Research labs that coat small samples need a 2 inch magnetron sputter gun that they can aim inside a vacuum chamber. One chamber serves many experiments, so users reset depth, turn and tilt between runs and change target discs often. They do this with hand tools, and a disc change must not spill water.

The gun goes in from the chamber side through an existing baseplate hole. Anything too large for the hole must come off and go back without cutting or soldering. It must hold its aim in any mounting position. Some labs will hold its stem in their own 19.05 mm quick coupling.

The maker is a small precision machine shop. It has no tool that can cut or polish a face groove close beside a long shank, and one person assembles each gun.

| Item | Target or limit |
|---|---|
| Volume | 200 a year |
| Target discs | 50.8 mm diameter; 1.59, 3.18, 4.76 and 6.35 mm thick |
| Magnetic discs | nickel, cobalt and iron, 1.59 mm |
| Head diameter | 95 mm at most |
| Overall length | 420 mm at most |
| Mass | 1.6 kg at most |
| Tilt | 20° or more each way |
| Depth adjustment | 40 mm or more |
| Turn about the stem | full circle |
| Power | 500 W DC or 300 W RF, up to 1,000 V |
| Chamber | base pressure 1e-7 mbar; argon at 1 to 1,000 mTorr |
| Cooling water | 3 l/min below 20 °C, 4 bar at most, 6 mm push-in tube |
| Baseplate | hole 26 mm for a standard 25.4 mm bolt; 5 to 20 mm thick |
| Supply cable | UHF plug, 5/8-24 thread |
| Handling | 100 N by hand on the head, sideways, without damage |

The designer's answer:

**What the numbers ask for**

- Water at 4 bar beside vacuum puts 5 bar across the cathode wall.
- 500 W into 3 l/min warms the water by 500 / (0.05 × 4,180) = 2.4 K. The heat must only reach it.
- Air pushes a 19.05 mm stem inward with π/4 × 19.05² × 0.101 = 29 N. A gun hung head down adds its weight.
- 100 N at the front of the head is the worst moment on tilt joint and stem.
- At 1,000 mTorr no discharge may burn between the live cathode and the earthed shield.

**Where water, air and vacuum meet**

| Question | Chosen | Turned down |
|---|---|---|
| Cooling | closed copper cup, target clamped on its dry face | Water on the target's back spills at every change. A 1.59 mm disc over a 48 mm opening would see 1.24 × 0.5 × (24/1.59)² = 141 MPa, too much for brittle targets |
| Tilt | bellows between two hinge blocks, hoses and lead in air inside it | A hollow swivel knuckle turns the hoses square twice. At about 40 mm bend radius that takes 80 mm sideways, and it adds a moving vacuum seal |
| Depth and turn | tube sliding in an O-ring, with a separate grip | A bellows round the stem slides but cannot turn |
| Feedthrough | bolt and flange as two pieces, seal welded | One piece needs a face groove cut beside a 46.5 mm shank, which this shop cannot do |

**A cathode that stays shut**

The cup's 2 mm face spans a 42.3 mm bore. As a clamped plate it sees 0.75 × 0.5 × (21.15/2)² = 42 MPa, and 500 W drops about 2 K across it. Hard-drawn OFHC copper, which yields above 200 MPa, carries both; annealed it yields at 70 or less, so the drawing must name the temper.

A 40 × 32 × 20 mm ring magnet and a 16 × 20 mm centre magnet, of opposite poles, stand in the water on a magnetic steel yoke. A PEEK guide fills the room between them and leaves a channel 2.9 mm deep along the copper. Water enters on one side, splits round the centre magnet and leaves opposite. The water seal borders on air, so a leak there does not reach the vacuum.

Every disc is made up to a 6.35 mm stack, so the clamp ring always ends in the same place:

- 6.35 mm alone
- 4.76 mm behind one spacer ring
- 3.18 mm on the copper backing plate
- 1.59 mm on the plate and behind one ring
- 1.59 mm iron or cobalt on the cup's face, behind three rings

The last case puts the disc's front 4.5 mm off the magnets, against 7.7 mm on the backing plate. Two notches let a blade lever a magnetic disc out.

**1.5 mm between live and earthed metal**

The clamp ring is 80 mm across and the shield's bore 83 mm, which leaves 1.5 mm at the side and 1.55 mm at the front. At 1 Torr that is 0.16 Torr·cm, well under argon's breakdown minimum near 0.9. An alumina ring, PEEK bushes and a PEEK screw cover keep the cathode off its earthed screws.

The weak spot is behind the clamp ring: an open path from cathode to base, along the 10 mm insulator, would be about 1 Torr·cm, close to that minimum. So the insulator is 82 mm across and leaves 0.5 mm to the shield. Its six screw holes leave 0.1 mm round the bushes, which end 0.5 mm short of the base. At 1 Torr an electron flies about 0.8 mm between ionising hits, so in such gaps it mostly meets a wall first. The widest gap left there, from the cup's rear edge to the shield, is 41.5 − 37.95 = 3.6 mm, or 0.36 Torr·cm.

A vent hole over each screw head would open it to the live space inside the clamp ring, 25 mm or 2.5 Torr·cm deep. The cover is vented by 0.2 mm slots on its seat instead. The clamp ring's two 3 mm spanner holes, which vent its skirt, still open the same space to the earthed shield's lip. Live metal round them keeps most of the field out, but only a run at 1 Torr can show that no discharge burns through them.

With 1.5 mm of shield wall the head is 86 mm across.

**Bending hoses without twisting them**

The bellows is 38 mm across, 20 mm inside and 35 mm long. The tilt axis lies 2.5 mm from its middle. Both hoses lie side by side along that axis, so they only bend: 61.5 mm between clip and first guide over 25° gives a radius of 141 mm. The lead runs 4.5 mm off that plane, so it slides in a PTFE liner and a loop in the rear box takes up the movement.

Arms at each side carry the weight and the bellows' air thrust: 0.101 × π/4 × 29² = 67 N at its mean diameter, taken as 76 N. An M4 pivot screw at 2 N m pulls with about 2,500 N. Two laps, if they bear evenly at 7 mm mean radius, hold 2 × 2,500 × 0.2 × 0.007 = 7 N m. The head's 1.9 kg at about 65 mm asks 1.2 N m, plus hose stiffness. Pegs in arc tracks stop the tilt at 25°, and engraved ticks show the angle.

**One cap that seals, then grips**

The knurled cap pushes a coned thrust ring onto the shaft O-ring until the ring lands on the body, at 25% squeeze. Further turning closes a slit brass cone on the shaft. At 3 N m the cap pushes with 3 / (0.2 × 0.0254) = 590 N, and the 30° cone turns that into about 140 N of hold. Weight and air together ask 57 N. A clamped collar behind the cap is a second stop against sliding inward.

**Pieces**

| Pieces | Material | Process and what it asks |
|---|---|---|
| Shield, clamp ring | 304 | turned and threaded; soft jaws for 1 mm walls |
| Cathode cup, backing plate | OFHC copper | turned; cup also milled, seal groove polished |
| Yoke | 430 | turned, drilled |
| Back plate, nipples, ferrules, spacers | 304 | turned, back plate also milled; nipples brazed in |
| Water guide, bushes, cover, lead clip, liner guides | PEEK | turned or milled |
| Insulator | alumina | pressed, fired; faces, rim and six plain holes ground, to fit shield and bushes closely; in compression |
| Bellows | 316L | stamped diaphragms, edge welded |
| Base, end rings, shaft | 304L | turned, end rings with weld lips; base also milled and polished; shaft ground for its seal |
| Hinge blocks; arms | 6061; 304 | milled; open notches |
| Feedthrough body, flange, nut, cap, thrust ring | 304 | turned from round or hexagon bar |
| Grip ring | brass C360 | turned, slit |
| Collar, box caps; sleeve | 6061; 304 | turned, drilled, milled |

At 200 a year, turning and milling from bar need no moulds or dies. Magnets, seals, hoses, elbows, socket, bullet connector, lug, washers and screws are bought.

**Building from the front, fitting from the back**

1. Weld bellows, end rings, shaft and base; leak test.
2. Build the cathode with magnets, hoses, ferrules and lead, and pressure test it.
3. Feed hoses and lead down the shaft, then bolt the cathode to the base.
4. Fit blocks, arms and pivots, then the feedthrough stack, collar and box.
5. Add target, clamp ring and shield.

To pass the baseplate, the user opens the lid, unplugs the lead and slackens set screws and elbow nuts. The box slides down the shaft until the elbows stand clear behind it and pull off. Everything else behind the flange then follows over the hose ends.

**Verdicts**

- Volume: not shown. The processes suit it, and the bellows' dies stamp 200 × 50 = 10,000 diaphragms a year, but one person's assembly hours have to be worked out and costed.
- Discs: met; all four thicknesses make a 6.35 mm stack. A thin disc fitted without its spacers is not clamped. A change takes a pin spanner and opens no water joint.
- Magnetic discs: to be tested. The estimated field is 610 G over a full non-magnetic stack but only 235 G over iron, which is the limit. If iron will not run, it needs stronger magnets.
- Head diameter: met, 86 mm.
- Length: met, 372 mm with the socket.
- Mass: **missed**, 2.9 kg. Cup, base, shield and clamp ring alone weigh about 1.2 kg. Without them 2.9 − 1.2 = 1.7 kg would still be left, so thinning these four cannot meet the limit. Question to the buyer before release: is 2.9 kg acceptable? A no means a new design of head and stem.
- Tilt: angle met, 25° each way; the bellows' life is not shown. Bellows stress, estimated at 300 MPa, is above annealed 316L's yield of 170. Before release the bellows needs more folds or a stronger alloy, or a fatigue sum that allows this, and then a life test.
- Depth: met, 47.5 mm.
- Turn: met, full circle. Resets take a hand on the cap and hex keys.
- Power: to be tested. The UHF socket is rated 750 V rms, or 1,060 V peak, so it has little margin at 1,000 V; if it flashes over, a higher-rated one must replace it.
- Chamber: base pressure and argon range to be tested. At 1,000 mTorr the widest gap behind the clamp ring makes 0.36 Torr·cm, under half the breakdown minimum near 0.9, but vented gaps of 0.1 to 0.5 mm still run along the insulator. Before release the gun must run from 1 to 1,000 mTorr, at up to 1,000 V, to look for a discharge there, round the six cathode screws and at the clamp ring's two spanner holes, which open the 25 mm deep live space behind them to the shield. If one burns, the gap or hole that it burns in must be narrowed.
- Water: flow to be tested; estimated loss 1.5 bar. The magnets depend on their coating, whose life in water is open: it needs a soak test, or the magnets need sealed cans.
- Baseplate: met; the nut clamps 2 to 26 mm, and the widest piece left to pass the 26 mm hole is the 25.4 mm bolt.
- Tube, cable and quick coupling: met, by bought fittings and the 19.05 mm shaft.
- Holding aim in any position: to be tested. By the sums above, the head's weight asks 1.2 of the pivots' 7 N m, and weight and air ask 57 of the grip's 140 N. With the stem level, the tilted head turns it with 1.2 × sin 25° = 0.5 N m, of the grip's 140 × 0.0095 = 1.3.
- Handling: to be tested. At full depth the shaft sees 100 × 194 mm / 341 mm³ = 57 MPa, of 304L's yield of 170. The stop pegs see 137 MPa in bearing, of 304's 205, if one in each arm touches. The hinge blocks' hold on the bellows necks is still to be calculated. Pushed the way it tilts, the head slips first: 100 N at 107 mm is 10.7 N m, over the pivots' 7.

design.py (build123d, millimetres) builds the pieces and their assembly, and ends with product, the parts list, where each made piece names the folder of its shop programs. Its other words: bodies: what moves as one, the first standing still; joins: how the copies of a body hold; joints: a tree, each at 0 in the pose drawn; after: joints that move first; holds_by: the pair that keeps a setting, or hand, or load; stops: copies that meet at the end of a range; springs: their two ends; order: each copy with the way it comes from, and how far; show: about six seconds of the product at work; stands: false if it is held, hung or bolted down; mounted: what a wall, door or bench holds; comes_out: pulls right out; along: threaded on before the wire is fixed; beside: lies by the product; flexes: a piece that bends as the hinge; part_of: the larger machine; yearly: how many are made in a year; spec: the ratings, loads, sizes and flows of such a product; turn: leaves its place by turning; harnesses: wires and cables with their ends, holds and runs, cut to length. Part 1 of 2:

FILE: design.py
"""Tilting 2 inch magnetron sputter source.

The gun lies along x, target toward -x, with the tilt pivot at x = 0. Round pieces are built about z, front face at z = 0.
"""
from math import cos, degrees, radians, sin, sqrt, tan

from build123d import *


EDGE, LEAD_IN, THREAD_LEAD = 0.4, 1.5, 0.7  # broken edges, cones that O-rings pass, starts of threads in pitches
FIT, THREAD_PLAY = 0.1, 0.2  # play of a piece in its seat, and of the threads that are turned by hand
M3_CLEAR, M3_SINK, M3_SINK_DEPTH, M5_CLEAR = 3.4, 6, 3.2, 5.5
CAP_HEADS = {2.5: (4.5, 2), 3: (5.5, 2.5), 4: (7, 3), 5: (8.5, 4)}  # ISO 4762: head and key

# Shield and base. The knurls of shield and cap are pressed on the lathe and not drawn
SHIELD_D, SHIELD_L, KNURL_L = 86, 64.5, 24
SHIELD_BORE, SHIELD_LIP, APERTURE = 83, 2, 47
SHIELD_THREAD, FINE_PITCH, RELIEF_W, RELIEF_DEPTH = 84, 1, 2, 4  # M84 x 1
BASE_RIM, BASE_SEAM, SPOT_D, SPOT_DEPTH = 3, 1, 8, 0.2
BASE_T, BASE_POCKET, BASE_FLOOR, BASE_TAP = 12, 51, 4.5, 7.5
VENT_W, VENT_DEPTH, VENT_R = 2, 0.5, 39.5

# Cathode. Every target is made up to a stack of 6.35, which keeps the clamp ring 1.55 behind the shield's lip:
# 6.35 alone, 4.76 behind one spacer ring, 3.18 on the backing plate, 1.59 on the plate and behind one ring,
# 1.59 of iron or cobalt on the cup's face and behind all three; with contact paste under each disc
TARGET_D, TARGET_T, SPACER_T, SPACERS = 50.8, 3.175, 1.59, 3  # 2 inch target, backing plate and spacer rings
SEAT_D, SEAT_DEPTH, FACE_T = 51.2, 5.8, 2  # gun seat 50.8, round the whole stack
SEAT_MOUTH, SEAT_LEAD = 52.2, 0.8  # its lead-in
PRY_W, PRY_R, PRY_DEPTH = 8, 28, 6.8  # notches that reach under the lowest disc, to lever it off the magnets
CUP_D, CUP_L, CUP_BORE, WAIST_D, WAIST_Z = 54, 41.2, 42.3, 48, (10, 30)
CUP_THREAD, CUP_PITCH, CUP_FLANGE, CUP_TAP = 78, 1.5, 9, 6  # M78 x 1.5
CLAMP_D, CLAMP_BORE, CLAMP_L, CLAMP_THREAD_L = 80, 76.4, 42, 10  # 1.5 of dark space to the shield
CLAMP_LIP, CLAMP_MOUTH, SPANNER_D, SPANNER_PCD = 1.2, 48, 3, 66
INSULATOR_D, INSULATOR_BORE, INSULATOR_T, INSULATOR_HOLE = 82, 53, 10, 5.2  # close to shield and bushes, to leave a discharge no room
SCREWS, CATHODE_PCD, PLATE_PCD, PLATE_SCREW, PLATE_HOLE = 6, 66, 47.5, 2.5, 2.9
BUSH_D, BUSH_BORE, BUSH_L, BUSH_HOLE = 5, 3.2, 18.5, 5.2
BUSH_HEAD, BUSH_HEAD_T, FLAT_WASHER_T, SPRING_WASHER_T = 7.5, 3.5, 0.5, 0.6
COVER_D, COVER_BORE, COVER_T, COVER_POCKET, COVER_ROOF, COVER_VENT = 76.1, 54.1, 9.5, 8, 1.5, 0.2
SEAL_BORE, SEAL_GROOVE_D = 55, 56.4  # vacuum O-rings
SEAL_CORD, GROOVE_W, GROOVE_DEPTH = 2, 2.6, 1.5  # 25% squeeze
MAGNET_D, MAGNET_BORE, POLE_D, MAGNET_H = 40, 32, 16, 20
YOKE_D, YOKE_T, YOKE_LAND, LAND_D, POLE_SEAT = 42, 5, 1, 31.6, 16.4
PLATE_D, PLATE_T, PLATE_TAP, SPIGOT_D, SPIGOT_L = 52, 3, 6, 42.2, 7.5

# Water
CHANNEL_R, WATER_D, SLOT_W, SLOT_DEPTH, GUIDE_H = 12, 4.5, 5.5, 4, 17
WATER_SEAL_BORE, WATER_SEAL_Z = 39, 3.5
NIPPLE_D, NIPPLE_HOLE, NIPPLE_SEAT, NIPPLE_COLLAR, NIPPLE_COLLAR_T, NIPPLE_BORE = 4.95, 5, 5, 6.03, 3, 3
STEM_D, STEM_ROOT, STEM_L, RIB_PITCH, RIB_GAP = 4.8, 4.2, 9, 2.5, 1.5  # the nipple's ribs
HOSE_D, HOSE_BORE, HOSE_Y, FERRULE_D, FERRULE_MOUTH, FERRULE_L = 6, 4, 4.2, 7.6, 6.8, 11
HOSE_SWEEPS = (40, 50)  # lengths over which the hoses swing out to their elbows

# Cathode lead: 1.5 mm2 of fine silvered strands in PTFE for 1000 V, with a PTFE sleeve as a second wall
CORE_D, LEAD_D, LEAD_Z = 1.8, 2.7, 4.5  # over strands and sleeve; it runs above the gap between the hoses
LUG_R, LUG_T, LUG_L, LUG_WASHER_T = 16.5, 0.8, 8, 0.4
LUG_D, LUG_BARREL, LUG_GRIP = 6, 4, 3
HOLDER_W, HOLDER_T, HOLDER_CHAMFER, HOLDER_EDGE, HOSE_SEAT = 10.8, 5, 0.5, 0.3, 5.9  # clip and guides sit tight on the hoses
CLIP_D, CLIP_SEAT, CLIP_PLAY = 18.8, 2.6, 0.5  # the clip stands just before the shoulder in the front neck
LINER_D, LINER_BORE, LINER_X, LINER_L = 4.5, 3.5, 25, 160  # PTFE tube, past both edges of the shaft's bore
LINER_GUIDE_D, LINER_SEAT, LINER_GUIDE_XS = 15.6, 4.4, (30, 160)
LOOP_X, LOOP_R, LOOP_OFF, LOOP_PITCH, LOOP_SIDE = 201, 10.5, 9, 6, 200  # service loop in the box
LEAD_FREE = 302  # from clip to jack: the lid comes 47 off
PLUG_D, PLUG_L, PIN_D, PIN_L, JACK_L, BOOT_D, BOOT_L = 5, 6, 4, 8, 14, 8, 28  # 4 mm bullet connector
SOLDER_D, SOLDER_CUP = 3, 4  # its solder cups, and the socket's tail

# Bellows and tilt joint
BELLOWS_D, BELLOWS_L, BELLOWS_X, FOLDS = 38, 35, -20, 25
RING_T, NECK_D, NECK_L = 2, 25, 19
BELLOWS_BORE, LIP_D, LIP_L, RING_BORE, RING_SOCKET = 20, 22, 2, 17, 12
EDGE_LIP, LIP_RELIEF, LIP_ROOT = 0.3, 0.6, 36  # a thin rim to weld the last diaphragm to
BLOCK_W, BLOCK_H, BLOCK_T, BLOCK_X, SPLIT = 64, 48, 12, 26, 0.8
FRONT_SCREW_PITCH, REAR_SCREW_PITCH = 35, 40
BLOCK_GRIP, BLOCK_THREAD, BLOCK_TAP, BEAD_ROOM = 10, 11, 8, 1.5
ARM_W, ARM_T, ARM_SCREW_PITCH = 20, 7, 12
FRONT_LAP, LAP_GAP, HORN = 3, 0.3, 5
PIVOT_D, PIVOT_PITCH, PIVOT_HOLE, WASHER_T = 4, 0.7, 4.1, 1
TILT, TICK_STEP, TICK_L, TICK_DEPTH = 25, 5, 2.5, 0.15
PEG_D, PEG_H, PEG_R, TRACK_W, TRACK_DEPTH, TRACK_VENT = 4, 1.5, 6.5, 4.2, 1.8, 3  # tilt stops

# Shaft and feedthrough
SHAFT_D, SHAFT_FIT = 19.05, 19.1  # 3/4 inch tube
SHAFT_BORE, DIMPLE_D, DIMPLE_HOLE = 16, 3, 1.5
SHAFT_SEAL_BORE, SHAFT_CORD, SHAFT_SEAL_Z = 18.77, 1.78, 0.7  # AS568-018
BOLT_D, BOLT_PITCH, BOLT_CORE, BOLT_SHANK = 25.4, 1.814, 23.5, 2.5  # baseplate bolt 25.4, 1-14 UNS, for the baseplate hole 26
HEX, HEX_CORNERS, FLANGE_T, HEX_TURN = 41, 46, 6.5, 90
BODY_L, BODY_BORE, BODY_HEAD, BODY_HEAD_T = 51.5, 19.3, 28, 2  # quick coupling 19.05
FLANGE_SEAL_BORE, FLANGE_CORD = 33, 3
FLANGE_GROOVE_D, FLANGE_GROOVE_W, FLANGE_GROOVE_DEPTH = 35, 4, 2.3  # 23% squeeze
NUT_X, NUT_T, NUT_ROUND, NUT_ROUND_T = 46.5, 9, 40, 3.5
CAP_X, CAP_D, CAP_L = 80, 32, 23
CAP_THREAD_L = 15
THRUST_D, THRUST_L, THRUST_MOUTH, THRUST_CONE = 23.2, 5, 22.6, 3.1  # 25% squeeze when its rim lands on the body
GRIP_L, GRIP_TIP, GRIP_ANGLE, GRIP_SLIT = 5, 20.6, 30, 2
COLLAR_D, COLLAR_T, COLLAR_SLIT, COLLAR_TURN = 40, 14, 2, 124
COLLAR_SCREW_R, COLLAR_SEAT, COLLAR_SINK = 15, 6, 9
COLLAR_SCREW_L, COLLAR_PITCH = 16, 0.8

# Power box
BOX_X, BOX_D, SLEEVE_L, FRONT_CAP_T, REAR_CAP_T = 165, 50.8, 76, 6, 2.5
BOX_TURN, BOX_SCREW_ANGLES, BOX_SCREW_IN = -56, (100, 280), 4
BOX_BORE, BOX_SPIGOT, BOX_SPIGOT_L = 47.8, 47.5, 8
BOX_GRIP, BOX_TAP, DRAIN_D = 16, 7.5, 3
SET_SCREW_ANGLES, SET_SCREW_L, SET_SCREW_TIP = (-35, 55), 12, 1
EARTH_Z, EARTH_HOLE, EARTH_WASHER_T, EARTH_NUT_T = 25, 4.5, 0.5, 3.2  # M4 earth stud
PORT_ANGLES, PORT_Z, PORT_SLOT = (30, -30), 60, 12.2  # water ports
PORT_D, PORT_L, PORT_THREAD_L = 12, 14.5, 12.5  # push-in for 6 mm tube, M12 x 1
ELBOW_D, ELBOW_SHOULDER, ELBOW_DROP, ELBOW_L, ELBOW_GRIP = 10, 14, 8, 16, 12
SOCKET_THREAD, SOCKET_THREAD_Z, SOCKET_NECK, SOCKET_L = 15.88, (5, 13), 14.2, 15.2  # UHF, 5/8-24 UNEF
SOCKET_FLANGE, SOCKET_FLANGE_T, SOCKET_HOLES = 25.4, 2, 18.25
SOCKET_BORE, SOCKET_PIN, SOCKET_TAIL = 12, 5, 13.1
SOCKET_BACK_D, SOCKET_BACK_L, SOCKET_HOLE = 15.5, 4.7, 16

# Stations along the gun
AXIS_Z = SHIELD_D / 2
ARM_L = BLOCK_X + BLOCK_T
REAR_LAP, NOTCH_W = ARM_T - FRONT_LAP, ARM_W + FIT
BELLOWS_END = BELLOWS_X + BELLOWS_L
NECK_END = BELLOWS_X - RING_T - NECK_L
BASE_X = NECK_END - LIP_L + BASE_FLOOR - BASE_T
BASE_SHOULDER = BASE_T - BASE_RIM - BASE_SEAM
SHIELD_X = BASE_X + BASE_SHOULDER - SHIELD_L
CUP_BACK = BASE_X - INSULATOR_T
CUP_X = CUP_BACK - CUP_L
TARGET_X = CUP_X + SEAT_DEPTH - 2 * TARGET_T
PLATE_X, PLATE_BACK = CUP_BACK - SPIGOT_L, CUP_BACK + PLATE_T
YOKE_X = PLATE_X - YOKE_T - YOKE_LAND
COVER_X = CUP_BACK - CUP_FLANGE - COVER_T
HOSE_X = PLATE_BACK + NIPPLE_COLLAR_T
RIB_GAPS = [NIPPLE_SEAT + NIPPLE_COLLAR_T + k * RIB_PITCH for k in range(3)]
CLIP_X = NECK_END - LIP_L + RING_SOCKET - CLIP_PLAY - HOLDER_T
LUG_END, CLIP_MIDDLE = PLATE_BACK + LUG_L, CLIP_X + HOLDER_T / 2
SHAFT_X = BELLOWS_END + RING_T + NECK_L + LIP_L - RING_SOCKET
SHAFT_L = BOX_X + BOX_GRIP - SHAFT_X
BODY_X = ARM_L + BEAD_ROOM
THREAD_Z = FLANGE_T - BEAD_ROOM + BOLT_SHANK
THRUST_X = BODY_X + BODY_L
GRIP_X = THRUST_X + THRUST_L
GRIP_SLOPE = 2 * tan(radians(GRIP_ANGLE))
COLLAR_X = CAP_X + CAP_L
STROKE = BOX_X - COLLAR_X - COLLAR_T
SLEEVE_X = BOX_X + FRONT_CAP_T
SLEEVE_END = SLEEVE_X + SLEEVE_L
SOCKET_X = SLEEVE_END + REAR_CAP_T
ELBOW_SEAT = sqrt(BOX_BORE**2 - ELBOW_SHOULDER**2) / 2
EARTH_SEAT = sqrt(BOX_BORE**2 - CAP_HEADS[4][0]**2) / 2
PLUG_X = SOCKET_X - SOCKET_TAIL + SOLDER_CUP - PLUG_L
BOOT_X = SOCKET_X - SOCKET_BACK_L - 1 - BOOT_L
SET_SCREW_Z = FRONT_CAP_T + BOX_SCREW_IN
DIMPLE_Z = SHAFT_L - BOX_GRIP + SET_SCREW_Z
TRACK_ANGLE = TILT - degrees((TRACK_W - PEG_D) / 2 / PEG_R)
UP = (Align.CENTER, Align.CENTER, Align.MIN)


def disc(d, z0, z1, mode=Mode.ADD):
    with Locations((0, 0, min(z0, z1))):
        Cylinder(d / 2, abs(z1 - z0), align=UP, mode=mode)


def bore(d, z0, z1):
    disc(d, z0, z1, Mode.SUBTRACT)


def cone(d0, d1, z0, z1, mode=Mode.ADD):
    with Locations((0, 0, z0)):
        Cone(d0 / 2, d1 / 2, z1 - z0, align=UP, mode=mode)


def groove(outer, inner, z0, z1):
    add(Pos(0, 0, z0) * make_ring(outer, inner, z1 - z0), mode=Mode.SUBTRACT)


def bevel(part, size, *rims):
    """Chamfers the circular edges given as (diameter, z)."""
    circles = part.edges().filter_by(GeomType.CIRCLE)
    chamfer([e for e in circles for d, z in rims if abs(e.radius - d / 2) + (e.arc_center - Vector(0, 0, z)).length < 1e-4], size)


def radial(angle, z, r=0):
    """A place whose z points away from the axis, and whose x points to the front."""
    return Rot(0, 0, angle) * Pos(r, 0, z) * Rot(0, 90, 0)


def polar(r, angle):
    return r * cos(radians(angle)), r * sin(radians(angle))


def make_ring(outer, inner, length):
    with BuildPart() as p:
        disc(outer, 0, length)
        bore(inner, 0, length)
    return p.part


# Head

def make_shield():
    with BuildPart() as p:
        disc(SHIELD_D, 0, SHIELD_L)
        bore(APERTURE, 0, SHIELD_LIP)
        bore(SHIELD_BORE, SHIELD_LIP, SHIELD_L)
        bore(SHIELD_THREAD, SHIELD_L - BASE_SHOULDER - FINE_PITCH, SHIELD_L)
        bevel(p, 1, (SHIELD_D, 0), (APERTURE, 0))
        bevel(p, 0.2, (SHIELD_D, SHIELD_L))
    return p.part


def make_clamp_ring():
    """Its thin face is the spring: it gives 0.1 under 500 N, against 0.03 that the hot skirt grows."""
    with BuildPart() as p:
        disc(CLAMP_D, 0, CLAMP_L)
        bore(CLAMP_MOUTH, 0, CLAMP_LIP)
        bore(CLAMP_BORE, CLAMP_LIP, CLAMP_L)
        bore(CUP_THREAD, CLAMP_L - CLAMP_THREAD_L, CLAMP_L)
        bevel(p, EDGE, (CLAMP_D, 0), (CLAMP_D, CLAMP_L), (CLAMP_MOUTH, 0))
        with PolarLocations(SPANNER_PCD / 2, 2):  # take a pin spanner, and vent the skirt
            bore(SPANNER_D, 0, CLAMP_L)
    return p.part


def make_backing_plate():
    return make_rod(TARGET_D, TARGET_T)


def make_spacer():
    """Lies between a thin target and the clamp ring, so that a magnetic target stays near the magnets."""
    return make_ring(TARGET_D, CLAMP_MOUTH, SPACER_T)


def make_cathode_cup():
    with BuildPart() as p:
        disc(CUP_D, 0, CUP_L)
        disc(CUP_THREAD, CUP_L - CUP_FLANGE, CUP_L)
        groove(CUP_D, WAIST_D, *WAIST_Z)
        bore(SEAT_D, 0, SEAT_DEPTH)
        cone(SEAT_MOUTH, SEAT_D, 0, SEAT_LEAD, Mode.SUBTRACT)
        bore(CUP_BORE, SEAT_DEPTH + FACE_T, CUP_L)
        cone(CUP_BORE, CUP_BORE + 1, CUP_L - LEAD_IN, CUP_L, Mode.SUBTRACT)
        bevel(p, THREAD_LEAD * CUP_PITCH, (CUP_THREAD, CUP_L - CUP_FLANGE), (CUP_THREAD, CUP_L))
        bevel(p, EDGE, (CUP_D, 0))
        with BuildSketch(), PolarLocations(PRY_R + PRY_W / 2, 2):
            SlotCenterToCenter(PRY_W, PRY_W)
        extrude(amount=PRY_DEPTH, mode=Mode.SUBTRACT)
        groove(SEAL_GROOVE_D + GROOVE_W, SEAL_GROOVE_D - GROOVE_W, CUP_L - GROOVE_DEPTH, CUP_L)
        with PolarLocations(CATHODE_PCD / 2, SCREWS):
            bore(BUSH_HOLE, CUP_L - CUP_FLANGE, CUP_L)
        with PolarLocations(CATHODE_PCD / 2, 2, 90):
            bore(3, CUP_L - CUP_FLANGE, CUP_L)
        with PolarLocations(PLATE_PCD / 2, SCREWS):
            bore(PLATE_SCREW, CUP_L - CUP_TAP, CUP_L)
    return p.part


def make_yoke():
    top = YOKE_LAND + YOKE_T
    with BuildPart() as p:
        disc(YOKE_D, YOKE_LAND, top)
        disc(LAND_D, 0, YOKE_LAND)  # the land centres both magnets, and keeps the ring's coat 0.75 or more off the cup
        bore(POLE_SEAT, 0, YOKE_LAND)
        bevel(p, EDGE, (YOKE_D, top), (YOKE_D, YOKE_LAND), (LAND_D, 0), (POLE_SEAT, 0))
        with PolarLocations(CHANNEL_R, 2):
            bore(WATER_D, 0, top)
        with PolarLocations(CHANNEL_R, 2, 90):
            bore(M3_CLEAR, 0, top)
    return p.part


def make_water_guide():
    """Fills the room between the magnets, so that the water runs fast along the copper face and sweeps air out."""
    with BuildPart() as p:
        add(make_ring(LAND_D, POLE_SEAT, GUIDE_H))
        with PolarLocations(CHANNEL_R, 2):
            bore(WATER_D, 0, GUIDE_H)
        with PolarLocations(CHANNEL_R, 2, 90):
            bore(M3_CLEAR, 0, GUIDE_H)
            bore(M3_SINK, 0, M3_SINK_DEPTH)
    return p.part


def make_back_plate():
    top = SPIGOT_L + PLATE_T
    with BuildPart() as p:
        disc(SPIGOT_D, 0, SPIGOT_L)
        disc(PLATE_D, SPIGOT_L, top)
        groove(SPIGOT_D, CUP_BORE - 2 * GROOVE_DEPTH, WATER_SEAL_Z - GROOVE_W / 2, WATER_SEAL_Z + GROOVE_W / 2)
        bevel(p, EDGE, (SPIGOT_D, 0), (PLATE_D, top))
        with BuildSketch(), PolarLocations((HOSE_Y + CHANNEL_R) / 2, 2):
            SlotCenterToCenter(CHANNEL_R - HOSE_Y, SLOT_W)
        extrude(amount=SLOT_DEPTH, mode=Mode.SUBTRACT)
        with PolarLocations(HOSE_Y, 2):
            bore(NIPPLE_HOLE, 0, top)
        with PolarLocations(CHANNEL_R, 2, 90):
            bore(3, 0, PLATE_TAP)
        with Locations((0, LUG_R)):
            bore(3, top - PLATE_TAP, top)
        with PolarLocations(PLATE_PCD / 2, SCREWS):
            bore(PLATE_HOLE, SPIGOT_L, top)
    return p.part


def make_nipple():
    stem = NIPPLE_SEAT + NIPPLE_COLLAR_T
    top = stem + STEM_L
    with BuildPart() as p:
        disc(NIPPLE_D, 0, NIPPLE_SEAT)
        disc(NIPPLE_COLLAR, NIPPLE_SEAT, stem)
        disc(STEM_D, stem, top - LEAD_IN)
        cone(STEM_D, HOSE_BORE - 0.2, top - LEAD_IN, top)
        for z in RIB_GAPS:
            groove(STEM_D, STEM_ROOT, z, z + RIB_GAP)
        bore(NIPPLE_BORE, 0, top)
    return p.part


def make_ferrule():
    """Is pushed along the hose and over the nipple's ribs by a slotted drift, and squeezes the hose's wall from 0.9 to 0.6."""
    with BuildPart() as p:
        add(make_ring(FERRULE_D, HOSE_D, FERRULE_L))
        cone(FERRULE_MOUTH, HOSE_D, 0, LEAD_IN, Mode.SUBTRACT)
    return p.part


def make_insulator():
    with BuildPart() as p:
        add(make_ring(INSULATOR_D, INSULATOR_BORE, INSULATOR_T))
        bevel(p, EDGE, *[(d, z) for d in (INSULATOR_D, INSULATOR_BORE) for z in (0, INSULATOR_T)])
        with PolarLocations(CATHODE_PCD / 2, SCREWS):
            bore(INSULATOR_HOLE, 0, INSULATOR_T)
    return p.part


def make_bush():
    with BuildPart() as p:
        disc(BUSH_HEAD, 0, BUSH_HEAD_T)
        disc(BUSH_D, BUSH_HEAD_T, BUSH_HEAD_T + BUSH_L)
        bore(BUSH_BORE, 0, BUSH_HEAD_T + BUSH_L)
        bevel(p, 0.2, (BUSH_D, BUSH_HEAD_T + BUSH_L))
    return p.part


def make_screw_cover():
    """Shuts the earthed screw heads off from the live clamp ring, and leads the ring squarely onto its thread."""
    with BuildPart() as p:
        add(make_ring(COVER_D, COVER_BORE, COVER_T))
        bevel(p, EDGE, (COVER_D, 0))
        with PolarLocations(CATHODE_PCD / 2, SCREWS):
            bore(COVER_POCKET, COVER_ROOF, COVER_T)
        with BuildSketch(Plane.XY.offset(COVER_T - COVER_VENT)), PolarLocations((CATHODE_PCD + COVER_D) / 4, SCREWS):  # vent the pockets
            SlotCenterToCenter((COVER_D - CATHODE_PCD) / 2, VENT_W)
        extrude(amount=COVER_VENT, mode=Mode.SUBTRACT)
        with PolarLocations(CATHODE_PCD / 2, 2, 90):
            bore(M3_CLEAR, 0, COVER_T)
    return p.part


def make_base():
    with BuildPart() as p:
        disc(SHIELD_THREAD, 0, BASE_SHOULDER)
        disc(SHIELD_D - 1, BASE_SHOULDER, BASE_T)  # the shield seats on this step
        disc(SHIELD_D, BASE_T - BASE_RIM, BASE_T)
        groove(SHIELD_THREAD, SHIELD_THREAD - 2 * RELIEF_DEPTH, BASE_SHOULDER - RELIEF_W, BASE_SHOULDER)
        bore(BASE_POCKET, 0, BASE_T - BASE_FLOOR)
        bore(LIP_D + FIT, 0, BASE_T)
        bore(NECK_D + FIT, BASE_T - BASE_FLOOR + LIP_L, BASE_T)
        bevel(p, THREAD_LEAD * FINE_PITCH, (SHIELD_THREAD, 0))
        bevel(p, EDGE, (SHIELD_D, BASE_T), (BASE_POCKET, 0))
        bevel(p, BEAD_ROOM, (NECK_D + FIT, BASE_T))  # weld chamfer
        groove(SEAL_GROOVE_D + GROOVE_W, SEAL_GROOVE_D - GROOVE_W, 0, GROOVE_DEPTH)
        with PolarLocations(CATHODE_PCD / 2, SCREWS):
            bore(3, 0, BASE_TAP)
            bore(SPOT_D, BASE_T - SPOT_DEPTH, BASE_T)
        with BuildSketch(), PolarLocations((CATHODE_PCD + SHIELD_THREAD) / 4, SCREWS):  # vent the insulator's holes, out past its rim
            SlotCenterToCenter((SHIELD_THREAD - CATHODE_PCD) / 2, VENT_W)
        extrude(amount=VENT_DEPTH, mode=Mode.SUBTRACT)
        with PolarLocations(VENT_R, 2):  # vent the thread's relief into two of these slots
            bore(1.5, 0, BASE_SHOULDER - RELIEF_W)
    return p.part


# Tilt joint

def make_bellows():
    return make_ring(BELLOWS_D, BELLOWS_BORE, BELLOWS_L)  # the envelope of its welded diaphragms


def make_end_ring():
    top = RING_T + NECK_L + LIP_L
    with BuildPart() as p:
        disc(BELLOWS_D, 0, RING_T)
        disc(NECK_D, RING_T, top - LIP_L)
        disc(LIP_D, top - LIP_L, top)  # weld lip
        bore(RING_BORE, 0, top)
        bore(SHAFT_FIT, top - RING_SOCKET, top)
        groove(BELLOWS_D, LIP_ROOT, EDGE_LIP, EDGE_LIP + LIP_RELIEF)
        bevel(p, 1, (RING_BORE, 0))
        bevel(p, EDGE, (BELLOWS_D, RING_T))
    return p.part


def make_block_half(pitch, tapped):
    """Half of a hinge block: the bellows neck lies along z, the arm's notch faces +x."""
    side = BLOCK_W / 2
    with BuildPart() as p:
        with BuildSketch():
            with Locations((SPLIT / 2, 0)):
                Rectangle(side - SPLIT / 2, BLOCK_H, align=(Align.MIN, Align.CENTER))
            Circle(NECK_D / 2, mode=Mode.SUBTRACT)
            with Locations((side, 0)):
                Rectangle(2 * ARM_T, NOTCH_W, mode=Mode.SUBTRACT)
        extrude(amount=BLOCK_T)
        cone(NECK_D, NECK_D + 2 * BEAD_ROOM, BLOCK_T - BEAD_ROOM, BLOCK_T, Mode.SUBTRACT)  # clears the weld bead
        with Locations(radial(0, BLOCK_T / 2)):
            with GridLocations(0, ARM_SCREW_PITCH, 1, 2):
                bore(3, side - ARM_T - BLOCK_TAP, side)
            with GridLocations(0, pitch, 1, 2):
                bore(3 if tapped else M3_CLEAR, 0, side)
                bore(M3_CLEAR if tapped else M3_SINK, BLOCK_THREAD if tapped else BLOCK_GRIP, side)
    return p.part


def make_front_block_half():
    return make_block_half(FRONT_SCREW_PITCH, False)


def make_front_tapped_half():
    return make_block_half(FRONT_SCREW_PITCH, True)


def make_rear_block_half():
    return make_block_half(REAR_SCREW_PITCH, False)


def make_rear_tapped_half():
    return make_block_half(REAR_SCREW_PITCH, True)


def make_arm(lap_from, lap_to):
    """An arm from its pivot along +x, outer face at z = ARM_T, cut away between two heights for the other arm."""
    with BuildPart() as p:
        with BuildSketch():
            Circle(ARM_W / 2)
            Rectangle(ARM_L, ARM_W, align=(Align.MIN, Align.CENTER))
        extrude(amount=ARM_T)
        with BuildSketch(Plane.XY.offset(lap_from)):
            Circle(ARM_W / 2 + LAP_GAP)
            Rectangle(2 * HORN, 2 * ARM_W)
        extrude(amount=lap_to - lap_from, mode=Mode.SUBTRACT)
        with Locations((ARM_L - BLOCK_T / 2, 0, ARM_T)), GridLocations(0, ARM_SCREW_PITCH, 1, 2):
            CounterBoreHole(M3_CLEAR / 2, M3_SINK / 2, M3_SINK_DEPTH)
    return p.part


def make_tick(start, end):
    """A 90 degree engraved line along x in an arm's outer face."""
    with BuildPart() as p, Locations(((start + end) / 2, 0, ARM_T)):
        Box(end - start, TICK_DEPTH * sqrt(2), TICK_DEPTH * sqrt(2), rotation=(45, 0, 0))
    return p.part


def make_front_arm():
    with BuildPart() as p:
        add(make_arm(0, REAR_LAP))
        bore(PIVOT_HOLE, 0, ARM_T)
        with BuildLine():
            track = CenterArc((0, 0), PEG_R, -TRACK_ANGLE, 2 * TRACK_ANGLE, mode=Mode.PRIVATE)
        with BuildSketch(Plane.XY.offset(REAR_LAP)), PolarLocations(0, 2, 90):  # the stop pegs' tracks, vented to the rim
            SlotArc(track, TRACK_W)
            SlotCenterPoint((ARM_W / 2, 0), (PEG_R, 0), TRACK_VENT)
        extrude(amount=TRACK_DEPTH, mode=Mode.SUBTRACT)
        with PolarLocations(0, 2 * TILT // TICK_STEP + 1, 180 - TILT, 2 * TILT, endpoint=True):
            add(make_tick(ARM_W / 2 - TICK_L, ARM_W / 2 + 1), mode=Mode.SUBTRACT)
    return p.part


def make_rear_arm():
    with BuildPart() as p:
        add(make_arm(REAR_LAP, ARM_T))
        bore(PIVOT_D, 0, ARM_T)
        with PolarLocations(PEG_R, 2, 90):  # stop pegs
            disc(PEG_D, REAR_LAP, REAR_LAP + PEG_H)
        add(make_tick(ARM_W / 2, ARM_W / 2 + LAP_GAP + TICK_L), mode=Mode.SUBTRACT)
    return p.part


# Shaft and feedthrough

def make_shaft():
    with BuildPart() as p:
        disc(SHAFT_D, 0, SHAFT_L - LEAD_IN)
        cone(SHAFT_D, SHAFT_D - 1, SHAFT_L - LEAD_IN, SHAFT_L)
        bore(SHAFT_BORE, 0, SHAFT_L)
        bevel(p, 0.3, (SHAFT_D, 0), (SHAFT_BORE, SHAFT_L), (SHAFT_BORE, 0))
        with Locations([radial(a, DIMPLE_Z, SHAFT_D / 2) for a in SET_SCREW_ANGLES]):  # seats for the set screws' points
            bore(DIMPLE_HOLE, -SHAFT_D / 4, 0)
            cone(DIMPLE_HOLE, DIMPLE_D, (DIMPLE_HOLE - DIMPLE_D) / 2, 0, Mode.SUBTRACT)
    return p.part


def make_hexagon(z0, z1):
    with BuildPart() as p:
        disc(HEX_CORNERS, z0, z1)
        bevel(p, 1, (HEX_CORNERS, z0), (HEX_CORNERS, z1))
        with BuildSketch(Plane.XY.offset(z0)):
            RegularPolygon(HEX / 2, 6, major_radius=False)
        extrude(amount=z1 - z0, mode=Mode.INTERSECT)
    return p.part


def make_feedthrough_flange():  # welded to the bolt
    with BuildPart() as p:
        add(make_hexagon(0, FLANGE_T))
        bore(BOLT_D + FIT, 0, FLANGE_T)
        bore(BODY_HEAD + FIT, 0, BEAD_ROOM + BODY_HEAD_T)
        bevel(p, EDGE, (BOLT_D + FIT, BEAD_ROOM + BODY_HEAD_T))
        groove(FLANGE_GROOVE_D + FLANGE_GROOVE_W, FLANGE_GROOVE_D - FLANGE_GROOVE_W, FLANGE_T - FLANGE_GROOVE_DEPTH, FLANGE_T)
    return p.part


def make_feedthrough_body():
    with BuildPart() as p:
        disc(BODY_HEAD, 0, BODY_HEAD_T)  # takes the nut's pull, so that the weld only seals
        disc(BOLT_D, BODY_HEAD_T, BODY_L)
        bore(BODY_BORE, 0, BODY_L)
        bevel(p, (BOLT_D - THRUST_D) / 2, (BOLT_D, BODY_L))
    return p.part


def make_nut():
    with BuildPart() as p:
        add(make_hexagon(NUT_ROUND_T, NUT_T))
        disc(NUT_ROUND, 0, NUT_ROUND_T)
        bore(BOLT_D, 0, NUT_T)
        bevel(p, EDGE, (NUT_ROUND, 0))
    return p.part


def make_cap():
    start, end = [GRIP_X + GRIP_L - CAP_X - (d - GRIP_TIP) / GRIP_SLOPE for d in (BOLT_CORE, BODY_BORE)]
    with BuildPart() as p:
        add(make_ring(CAP_D, BODY_BORE, CAP_L))
        bore(BOLT_CORE, 0, start)
        cone(BOLT_CORE, BODY_BORE, start, end, Mode.SUBTRACT)  # closes the grip ring
        bore(BOLT_D, 0, CAP_THREAD_L)
        bevel(p, 0.5, (CAP_D, 0), (CAP_D, CAP_L))
    return p.part


def make_thrust_ring():
    with BuildPart() as p:
        add(make_ring(THRUST_D, BODY_BORE, THRUST_L))
        cone(THRUST_MOUTH, BODY_BORE, 0, THRUST_CONE, Mode.SUBTRACT)
        bevel(p, EDGE, (THRUST_D, THRUST_L))
    return p.part


def make_grip_ring():
    """A slit cone. With the cap at 3 N m it holds the shaft with 140 N and 1.3 N m; the tilted head turns it with 0.5."""
    shoulder = GRIP_L - (THRUST_D - GRIP_TIP) / GRIP_SLOPE
    with BuildPart() as p:
        disc(THRUST_D, 0, shoulder)
        cone(THRUST_D, GRIP_TIP, shoulder, GRIP_L)
        bore(SHAFT_FIT, 0, GRIP_L)
        Box(THRUST_D, GRIP_SLIT, GRIP_L, align=(Align.MIN, Align.CENTER, Align.MIN), mode=Mode.SUBTRACT)
    return p.part


def make_collar():
    with BuildPart() as p:
        add(make_ring(COLLAR_D, SHAFT_FIT, COLLAR_T))
        bevel(p, 0.6, (COLLAR_D, 0), (COLLAR_D, COLLAR_T))
        Box(COLLAR_D, COLLAR_SLIT, COLLAR_T, align=(Align.MIN, Align.CENTER, Align.MIN), mode=Mode.SUBTRACT)
        with Locations(Pos(COLLAR_SCREW_R, 0, COLLAR_T / 2) * Rot(90, 0, 0)):
            bore(5, -COLLAR_D / 2, 0)
            bore(M5_CLEAR, 0, COLLAR_SEAT)
            bore(COLLAR_SINK, COLLAR_SEAT, COLLAR_D / 2)
    return p.part


# Power box. It comes off with a screwdriver, a key and a spanner: lid off, lead unplugged, set screws and elbow nuts slack.
# It then slides down the shaft until the elbows stand clear behind it, and they come off and go on in the open.

def make_front_cap():
    top = FRONT_CAP_T + BOX_SPIGOT_L
    with BuildPart() as p:
        disc(BOX_D, 0, FRONT_CAP_T)
        disc(BOX_SPIGOT, FRONT_CAP_T, top)
        bore(SHAFT_FIT, 0, top)
        bevel(p, EDGE, (BOX_D, 0), (BOX_SPIGOT, top), (SHAFT_FIT, 0), (SHAFT_FIT, top))
        with Locations([radial(a, FRONT_CAP_T + BOX_SCREW_IN) for a in BOX_SCREW_ANGLES]):
            bore(3, BOX_SPIGOT / 2 - BOX_TAP, BOX_D)
        with Locations([radial(a, SET_SCREW_Z) for a in SET_SCREW_ANGLES]):
            bore(4, 0, BOX_D)
    return p.part


def make_sleeve():
    with BuildPart() as p:
        add(make_ring(BOX_D, BOX_BORE, SLEEVE_L))
        bevel(p, 0.2, (BOX_D, 0), (BOX_D, SLEEVE_L))
        with Locations([radial(a, z) for a in BOX_SCREW_ANGLES for z in (BOX_SCREW_IN, SLEEVE_L - BOX_SCREW_IN)]):
            bore(M3_CLEAR, 0, BOX_D)
        with Locations([radial(a, BOX_SCREW_IN) for a in SET_SCREW_ANGLES]):  # pass the set screws' key
            bore(M3_CLEAR, 0, BOX_D)
        with BuildSketch(*[Plane(radial(a, SLEEVE_L)) for a in PORT_ANGLES]):  # the elbows slide in from the rear; the slots drain that end
            SlotCenterToCenter(2 * (SLEEVE_L - PORT_Z), PORT_SLOT)
        extrude(amount=BOX_D, mode=Mode.SUBTRACT)
        with Locations(radial(0, BOX_SPIGOT_L + DRAIN_D / 2)):  # drains the front end, below the shaft's mouth
            bore(DRAIN_D, 0, BOX_D)
        with Locations(radial(0, EARTH_Z)):
            bore(EARTH_HOLE, 0, BOX_D)
    return p.part


def make_rear_cap():
    top = BOX_SPIGOT_L + REAR_CAP_T
    with BuildPart() as p:
        disc(BOX_SPIGOT, 0, BOX_SPIGOT_L)
        disc(BOX_D, BOX_SPIGOT_L, top)
        bore(SOCKET_HOLE, 0, top)
        bevel(p, EDGE, (BOX_SPIGOT, 0), (BOX_D, top))
        with GridLocations(SOCKET_HOLES, SOCKET_HOLES, 2, 2):
            bore(3, top - BOX_TAP, top)
        with Locations([radial(a, BOX_SPIGOT_L - BOX_SCREW_IN) for a in BOX_SCREW_ANGLES]):
            bore(3, BOX_SPIGOT / 2 - BOX_TAP, BOX_D)
    return p.part


# Holders of the cathode lead. They ride on the hoses, go down the shaft with them, and keep the lead off the earthed bellows and shaft.

def make_holder(d, seat):
    with BuildPart() as p:
        disc(d, 0, HOLDER_T)
        bevel(p, HOLDER_CHAMFER, (d, HOLDER_T))
        Box(HOLDER_W, 2 * d, HOLDER_T, align=UP, mode=Mode.INTERSECT)  # the flats open the hoses' seats, and let leak water pass
        with PolarLocations(HOSE_Y, 2):
            bore(HOSE_SEAT, 0, HOLDER_T)
        with Locations((0, LEAD_Z)):
            bore(seat, 0, HOLDER_T)
            cone(seat + 2 * HOLDER_EDGE, seat, 0, HOLDER_EDGE, Mode.SUBTRACT)
            cone(seat, seat + 2 * HOLDER_EDGE, HOLDER_T - HOLDER_EDGE, HOLDER_T, Mode.SUBTRACT)
    return p.part


def make_lead_clip():
    """Grips the lead, and keeps the tilt's bending and sliding off the lug's crimp."""
    return make_holder(CLIP_D, CLIP_SEAT)


def make_liner_guide():
    """Carries the liner, in which the lead slides."""
    return make_holder(LINER_GUIDE_D, LINER_SEAT)


# Bought parts

def make_cap_screw(d, length, vented=False):
    head, key = CAP_HEADS[d]
    with BuildPart() as p:
        disc(head, 0, d)
        disc(d, -length, 0)
        bevel(p, d / 10, (head, d), (d, -length))
        with BuildSketch(Plane.XY.offset(d)):
            RegularPolygon(key / 2, 6, major_radius=False)
        extrude(amount=-0.55 * d, mode=Mode.SUBTRACT)
        if vented:
            bore(0.8, -length, d)
    return p.part


def make_pan_screw(length):
    with BuildPart() as p:
        disc(5.6, 0, 2.4)
        fillet(p.edges().sort_by(Axis.Z)[-1], 1.3)
        disc(3, -length, 0)
        with BuildSketch(Plane.XY.offset(2.4)):
            Rectangle(3, 0.7)
            Rectangle(0.7, 3)
        extrude(amount=-1.4, mode=Mode.SUBTRACT)
    return p.part


def make_set_screw():
    with BuildPart() as p:
        disc(4, -SET_SCREW_L, 0)
        bevel(p, (4 - SET_SCREW_TIP) / 2, (4, -SET_SCREW_L))
        with BuildSketch():
            RegularPolygon(1, 6, major_radius=False)
        extrude(amount=-2.3, mode=Mode.SUBTRACT)
    return p.part


def make_rod(d, length):
    with BuildPart() as p:
        disc(d, 0, length)
        bevel(p, 0.2, (d, 0), (d, length))
    return p.part


def make_o_ring(inner, cord):
    with BuildPart() as p:
        Torus((inner + cord) / 2, cord / 2)
    return p.part


def make_lug():
    reach = LUG_R - LEAD_Z
    with BuildPart() as p:
        with BuildSketch():
            Circle(LUG_D / 2)
            Rectangle(LUG_BARREL, reach, align=(Align.CENTER, Align.MAX))
        extrude(amount=LUG_T)
        bore(3.2, 0, LUG_T)
        with Locations((0, -reach)):
            disc(LUG_BARREL, 0, LUG_L)
            bore(CORE_D, LUG_T, LUG_L)  # crimped on the strands
            bore(LEAD_D, LUG_L - LUG_GRIP, LUG_L)  # and on the sleeve
    return p.part


def make_hose_bend():
    """The length of both hoses that bends with the bellows, side by side in its neutral plane."""
    with BuildPart() as p, PolarLocations(HOSE_Y, 2):
        add(make_ring(HOSE_D, HOSE_BORE, BELLOWS_END - HOSE_X))
    return p.part


def make_hose_run():
    """The length of both hoses that lies still, down the shaft to the elbows."""
    enters = SLEEVE_X + PORT_Z - ELBOW_L - BELLOWS_END
    with BuildPart() as p:
        for y, port, length in zip((HOSE_Y, -HOSE_Y), PORT_ANGLES, HOSE_SWEEPS):
            leaves = enters - length
            u, v = polar(ELBOW_SEAT - ELBOW_DROP, BOX_TURN + port)
            with BuildLine():
                Line((y, 0, 0), (y, 0, leaves))
                Spline((y, 0, leaves), (u, v, enters), tangents=[(0, 0, 1), (0, 0, 1)])
                Line((u, v, enters), (u, v, enters + ELBOW_GRIP))
            with BuildSketch(), Locations((y, 0)):
                Circle(HOSE_D / 2)
                Circle(HOSE_BORE / 2, mode=Mode.SUBTRACT)
            sweep()
    return p.part


def make_plug():
    with BuildPart() as p:
        disc(PIN_D, -PIN_L, 0)
        disc(PLUG_D, 0, PLUG_L)
        bore(SOLDER_D, PLUG_L - SOLDER_CUP, PLUG_L)
    return p.part


def make_jack():
    with BuildPart() as p:
        disc(PLUG_D, -JACK_L, 0)
        bore(PIN_D, -PIN_L - 0.5, 0)
        bore(SOLDER_D, -JACK_L, SOLDER_CUP - JACK_L)
    return p.part


def make_boot():
    """Covers all that is live in the box, up to the socket's insulator."""
    with BuildPart() as p:
        add(make_ring(BOOT_D, LEAD_D, BOOT_L))
        bore(PLUG_D, PLUG_X - JACK_L - BOOT_X, BOOT_L)
    return p.part


def make_elbow():
    """Bulkhead push-in elbow: its shoulder at z = 0, the outer port along +z, the inner along +x."""
    with BuildPart() as p:
        disc(ELBOW_D, -ELBOW_DROP, PORT_L)
        disc(ELBOW_SHOULDER, -2.5, 0)
        disc(PORT_D, 0, PORT_THREAD_L)
        with Locations(Pos(0, 0, -ELBOW_DROP) * Rot(0, 90, 0)):
            disc(ELBOW_D, -ELBOW_D / 2, ELBOW_L)
            bore(HOSE_BORE, -HOSE_BORE / 2, ELBOW_L)
            bore(HOSE_D, ELBOW_L - ELBOW_GRIP, ELBOW_L)
        bore(HOSE_BORE, -ELBOW_DROP, PORT_L)
        bore(HOSE_D, PORT_L - ELBOW_GRIP, PORT_L)
    return p.part


def make_hex_nut(d, flats, height):
    with BuildPart() as p:
        with BuildSketch():
            RegularPolygon(flats / 2, 6, major_radius=False)
            Circle(d / 2, mode=Mode.SUBTRACT)
        extrude(amount=height)
    return p.part


def make_socket_shell():
    with BuildPart() as p:
        with BuildSketch() as flange:
            Rectangle(SOCKET_FLANGE, SOCKET_FLANGE)
            chamfer(flange.vertices(), 2)
            with GridLocations(SOCKET_HOLES, SOCKET_HOLES, 2, 2):
                Circle(1.6, mode=Mode.SUBTRACT)
        extrude(amount=SOCKET_FLANGE_T)
        disc(SOCKET_BACK_D, -SOCKET_BACK_L, 0)
        disc(SOCKET_NECK, 0, SOCKET_L)
        disc(SOCKET_THREAD, *SOCKET_THREAD_Z)
        bevel(p, 0.6, *[(SOCKET_THREAD, z) for z in SOCKET_THREAD_Z])
        bore(SOCKET_BORE, -SOCKET_BACK_L, SOCKET_L)
        with Locations((0, 0, SOCKET_L)), PolarLocations(SOCKET_BORE / 2, 12):
            Box(4, 1.6, 1.6, rotation=(45, 0, 0), mode=Mode.SUBTRACT)
    return p.part


def make_socket_pin():
    with BuildPart() as p:
        disc(SOCKET_PIN, -SOCKET_BACK_L, SOCKET_L - 2)
        disc(SOLDER_D, -SOCKET_TAIL, 0)
        bore(4, 1, SOCKET_L)
    return p.part


def at(x, turn=0):
    """A place on the gun's axis, with z toward the socket."""
    return Pos(x, 0, AXIS_Z) * Rot(turn, 0, 0) * Plane.YZ.location


def point(x, y=0, z=0):
    return [x, y, AXIS_Z + z]


if __name__ == "__main__":
    flip = Rot(0, 180, 0)
    circle = lambda x, d, n, start=0: [at(x) * place for place in PolarLocations(d / 2, n, start)]
    pair = lambda pitch: GridLocations(0, pitch, 1, 2).locations
    front_block, rear_block = at(-BLOCK_X) * Rot(180, 0, 0), at(BLOCK_X, 180)
    rear_arms = [at(0, turn) * Rot(180, 0, 0) * radial(0, 0, BLOCK_W / 2 - ARM_T) for turn in (180, 0)]
    front_arms = [place * Rot(0, 0, 180) for place in rear_arms]
    arm_screws = [arm * Pos(ARM_L - BLOCK_T / 2, 0, ARM_T - M3_SINK_DEPTH) * side for arm in front_arms + rear_arms for side in pair(ARM_SCREW_PITCH)]
    block_screws = [block * radial(0, BLOCK_T / 2, BLOCK_GRIP) * side
                    for block, pitch in ((front_block, FRONT_SCREW_PITCH), (rear_block, REAR_SCREW_PITCH)) for side in pair(pitch)]
    box, collar_place, socket = at(SLEEVE_X, BOX_TURN), at(COLLAR_X, COLLAR_TURN), at(SOCKET_X, BOX_TURN)
    box_screws = [box * radial(a, z, BOX_D / 2) for z in (BOX_SCREW_IN, SLEEVE_L - BOX_SCREW_IN) for a in BOX_SCREW_ANGLES]
    ports = [box * radial(a, PORT_Z, ELBOW_SEAT) for a in PORT_ANGLES]
    bush_x, magnet_x, guide_x = CUP_BACK - CUP_FLANGE - BUSH_HEAD_T, YOKE_X + YOKE_LAND - MAGNET_H, YOKE_X - GUIDE_H
    bush_washers = circle(bush_x - FLAT_WASHER_T, CATHODE_PCD, SCREWS)
    cathode_screws = [place * Pos(0, 0, -SPRING_WASHER_T) for place in bush_washers]
    lug, stud = at(PLATE_BACK) * Pos(0, LUG_R), box * radial(0, EARTH_Z)
    end_ring, front_arm, rear_arm, bush, nipple = make_end_ring(), make_front_arm(), make_rear_arm(), make_bush(), make_nipple()
    seal, pan_screw = make_o_ring(SEAL_BORE, SEAL_CORD), make_pan_screw(8)

    assembly = Compound(children=[
        at(SHIELD_X) * make_shield(),  # Shield-1
        at(TARGET_X - CLAMP_LIP) * make_clamp_ring(),  # Clamp ring-1
        at(TARGET_X) * make_rod(TARGET_D, TARGET_T),  # Target-1
        at(TARGET_X + TARGET_T) * make_backing_plate(),  # Backing plate-1
        *[Pos(SHIELD_X, (SHIELD_D + SEAT_D) / 2, k * SPACER_T) * make_spacer() for k in range(SPACERS)],  # Spacer
        at(CUP_X) * make_cathode_cup(),  # Cathode cup-1
        at(magnet_x) * make_ring(MAGNET_D, MAGNET_BORE, MAGNET_H),  # Ring magnet-1
        at(magnet_x) * make_rod(POLE_D, MAGNET_H),  # Centre magnet-1
        at(YOKE_X) * make_yoke(),  # Yoke-1

        at(guide_x) * make_water_guide(),  # Water guide-1
        *[place * flip * make_cap_screw(3, 25) for place in circle(guide_x + M3_SINK_DEPTH, 2 * CHANNEL_R, 2, 90)],  # Yoke screw
        at(PLATE_X) * make_back_plate(),  # Back plate-1
        at(PLATE_X + WATER_SEAL_Z) * make_o_ring(WATER_SEAL_BORE, SEAL_CORD),  # Water O-ring-1
        *[place * make_cap_screw(PLATE_SCREW, 8) for place in circle(PLATE_BACK, PLATE_PCD, SCREWS)],  # Plate screw
        *[place * nipple for place in circle(PLATE_BACK - NIPPLE_SEAT, 2 * HOSE_Y, 2)],  # Nipple
        *[place * make_ferrule() for place in circle(PLATE_BACK, 2 * HOSE_Y, 2)],  # Ferrule
        at(HOSE_X) * make_hose_bend(),  # Hose bend-1
        at(BELLOWS_END) * make_hose_run(),  # Hose run-1
        lug * make_lug(),  # Lug-1
        lug * Pos(0, 0, LUG_T) * make_ring(6, 3.2, LUG_WASHER_T),  # Lug washer-1
        lug * Pos(0, 0, LUG_T + LUG_WASHER_T) * make_cap_screw(3, 6),  # Lug screw-1
        at(CLIP_X) * make_lead_clip(),  # Lead clip-1
        *[at(x) * make_liner_guide() for x in LINER_GUIDE_XS],  # Liner guide
        at(LINER_X) * Pos(0, LEAD_Z) * make_ring(LINER_D, LINER_BORE, LINER_L),  # Liner-1
        at(CUP_BACK) * make_insulator(),  # Insulator-1
        *[at(x) * seal for x in (CUP_BACK - GROOVE_DEPTH / 2, BASE_X + GROOVE_DEPTH / 2)],  # Vacuum O-ring
        *[place * bush for place in circle(bush_x, CATHODE_PCD, SCREWS)],  # Bush
        *[place * make_ring(7, 3.2, FLAT_WASHER_T) for place in bush_washers],  # Bush washer
        *[place * make_ring(7, 3.2, SPRING_WASHER_T) for place in cathode_screws],  # Spring washer
        *[place * flip * make_cap_screw(3, 30, vented=True) for place in cathode_screws],  # Cathode screw
        at(COVER_X) * make_screw_cover(),  # Screw cover-1
        *[place * flip * make_cap_screw(3, 16, vented=True) for place in circle(COVER_X, CATHODE_PCD, 2, 90)],  # Cover screw
        at(BASE_X) * make_base(),  # Base-1
        *[place * end_ring for place in (at(BELLOWS_X) * flip, at(BELLOWS_END))],  # End ring
        at(BELLOWS_X) * make_bellows(),  # Bellows-1
        front_block * make_front_block_half(),  # Front block half-1
        front_block * Rot(0, 0, 180) * make_front_tapped_half(),  # Front tapped half-1
        rear_block * make_rear_block_half(),  # Rear block half-1
        rear_block * Rot(0, 0, 180) * make_rear_tapped_half(),  # Rear tapped half-1
        *[place * make_cap_screw(3, 20) for place in block_screws],  # Block screw
        *[place * front_arm for place in front_arms],  # Front arm
        *[place * rear_arm for place in rear_arms],  # Rear arm
        *[place * make_cap_screw(3, 10, vented=True) for place in arm_screws],  # Arm screw
        *[place * Pos(0, 0, ARM_T) * make_ring(9, 4.3, WASHER_T) for place in rear_arms],  # Washer
        *[place * Pos(0, 0, ARM_T + WASHER_T) * make_cap_screw(PIVOT_D, 8) for place in rear_arms],  # Pivot screw
        at(SHAFT_X, BOX_TURN) * make_shaft(),  # Shaft-1
        at(BODY_X) * make_feedthrough_body(),  # Feedthrough body-1
        at(ARM_L, HEX_TURN) * make_feedthrough_flange(),  # Feedthrough flange-1
        at(ARM_L + FLANGE_T - FLANGE_GROOVE_DEPTH + FLANGE_CORD / 2) * make_o_ring(FLANGE_SEAL_BORE, FLANGE_CORD),  # Flange O-ring-1
        at(NUT_X, HEX_TURN) * make_nut(),  # Nut-1
        at(THRUST_X + SHAFT_SEAL_Z) * make_o_ring(SHAFT_SEAL_BORE, SHAFT_CORD),  # Shaft O-ring-1
        at(THRUST_X) * make_thrust_ring(),  # Thrust ring-1
        at(GRIP_X) * make_grip_ring(),  # Grip ring-1
        at(CAP_X) * make_cap(),  # Cap-1
        collar_place * make_collar(),  # Collar-1
        collar_place * Pos(COLLAR_SCREW_R, -COLLAR_SEAT, COLLAR_T / 2) * Rot(90, 0, 0) * make_cap_screw(5, COLLAR_SCREW_L),  # Collar screw-1
        at(BOX_X, BOX_TURN) * make_front_cap(),  # Front cap-1
        *[at(BOX_X, BOX_TURN) * radial(a, SET_SCREW_Z, (SHAFT_D - DIMPLE_D + SET_SCREW_TIP) / 2 + SET_SCREW_L) * make_set_screw() for a in SET_SCREW_ANGLES],  # Set screw
        box * make_sleeve(),  # Sleeve-1
        *[place * make_elbow() for place in ports],  # Elbow
        *[place * Pos(0, 0, BOX_D / 2 - ELBOW_SEAT) * make_hex_nut(PORT_D, 15, 3) for place in ports],  # Elbow nut
        stud * Pos(0, 0, EARTH_SEAT) * flip * make_cap_screw(4, 10),  # Earth screw-1
        stud * Pos(0, 0, BOX_D / 2) * make_ring(8, 4.3, EARTH_WASHER_T),  # Earth washer-1
        *[stud * Pos(0, 0, BOX_D / 2 + EARTH_WASHER_T + k * EARTH_NUT_T) * make_hex_nut(4, 7, EARTH_NUT_T) for k in range(2)],  # Earth nut
        at(SLEEVE_END - BOX_SPIGOT_L, BOX_TURN) * make_rear_cap(),  # Rear cap-1
        *[place * pan_screw for place in box_screws],  # Box screw
        socket * make_socket_shell(),  # Socket shell-1
        socket * Pos(0, 0, -SOCKET_BACK_L - 1) * make_ring(SOCKET_BORE, SOCKET_PIN, SOCKET_L + SOCKET_BACK_L - 1),  # Socket insulator-1
        socket * make_socket_pin(),  # Socket pin-1
        *[socket * Pos(0, 0, SOCKET_FLANGE_T) * place * pan_screw for place in GridLocations(SOCKET_HOLES, SOCKET_HOLES, 2, 2)],  # Socket screw
        at(PLUG_X) * make_plug(),  # Plug-1
        at(PLUG_X) * make_jack(),  # Jack-1
        at(BOOT_X) * make_boot(),  # Boot-1
    ])


def made(name, material, finish, *threads):
    piece = {"folder": name.lower().replace(" ", "_"), "material": material, "finish": finish}
    return {name: piece | {"threads": list(threads)} if threads else piece}


def thread(male, d, pitch, z0, z1):
    return {"male": male, "d": d, "pitch": pitch, "from": [0, 0, z0], "to": [0, 0, z1]}


def copies(name, first, last):
    return [f"{name}-{k}" for k in range(first, last + 1)]


def put(names, way, travel=40):
    return {"put": [names] if isinstance(names, str) else names, "from": list(way), "travel": travel}


def outward(angle):
    return [0, *polar(1, BOX_TURN + angle)]
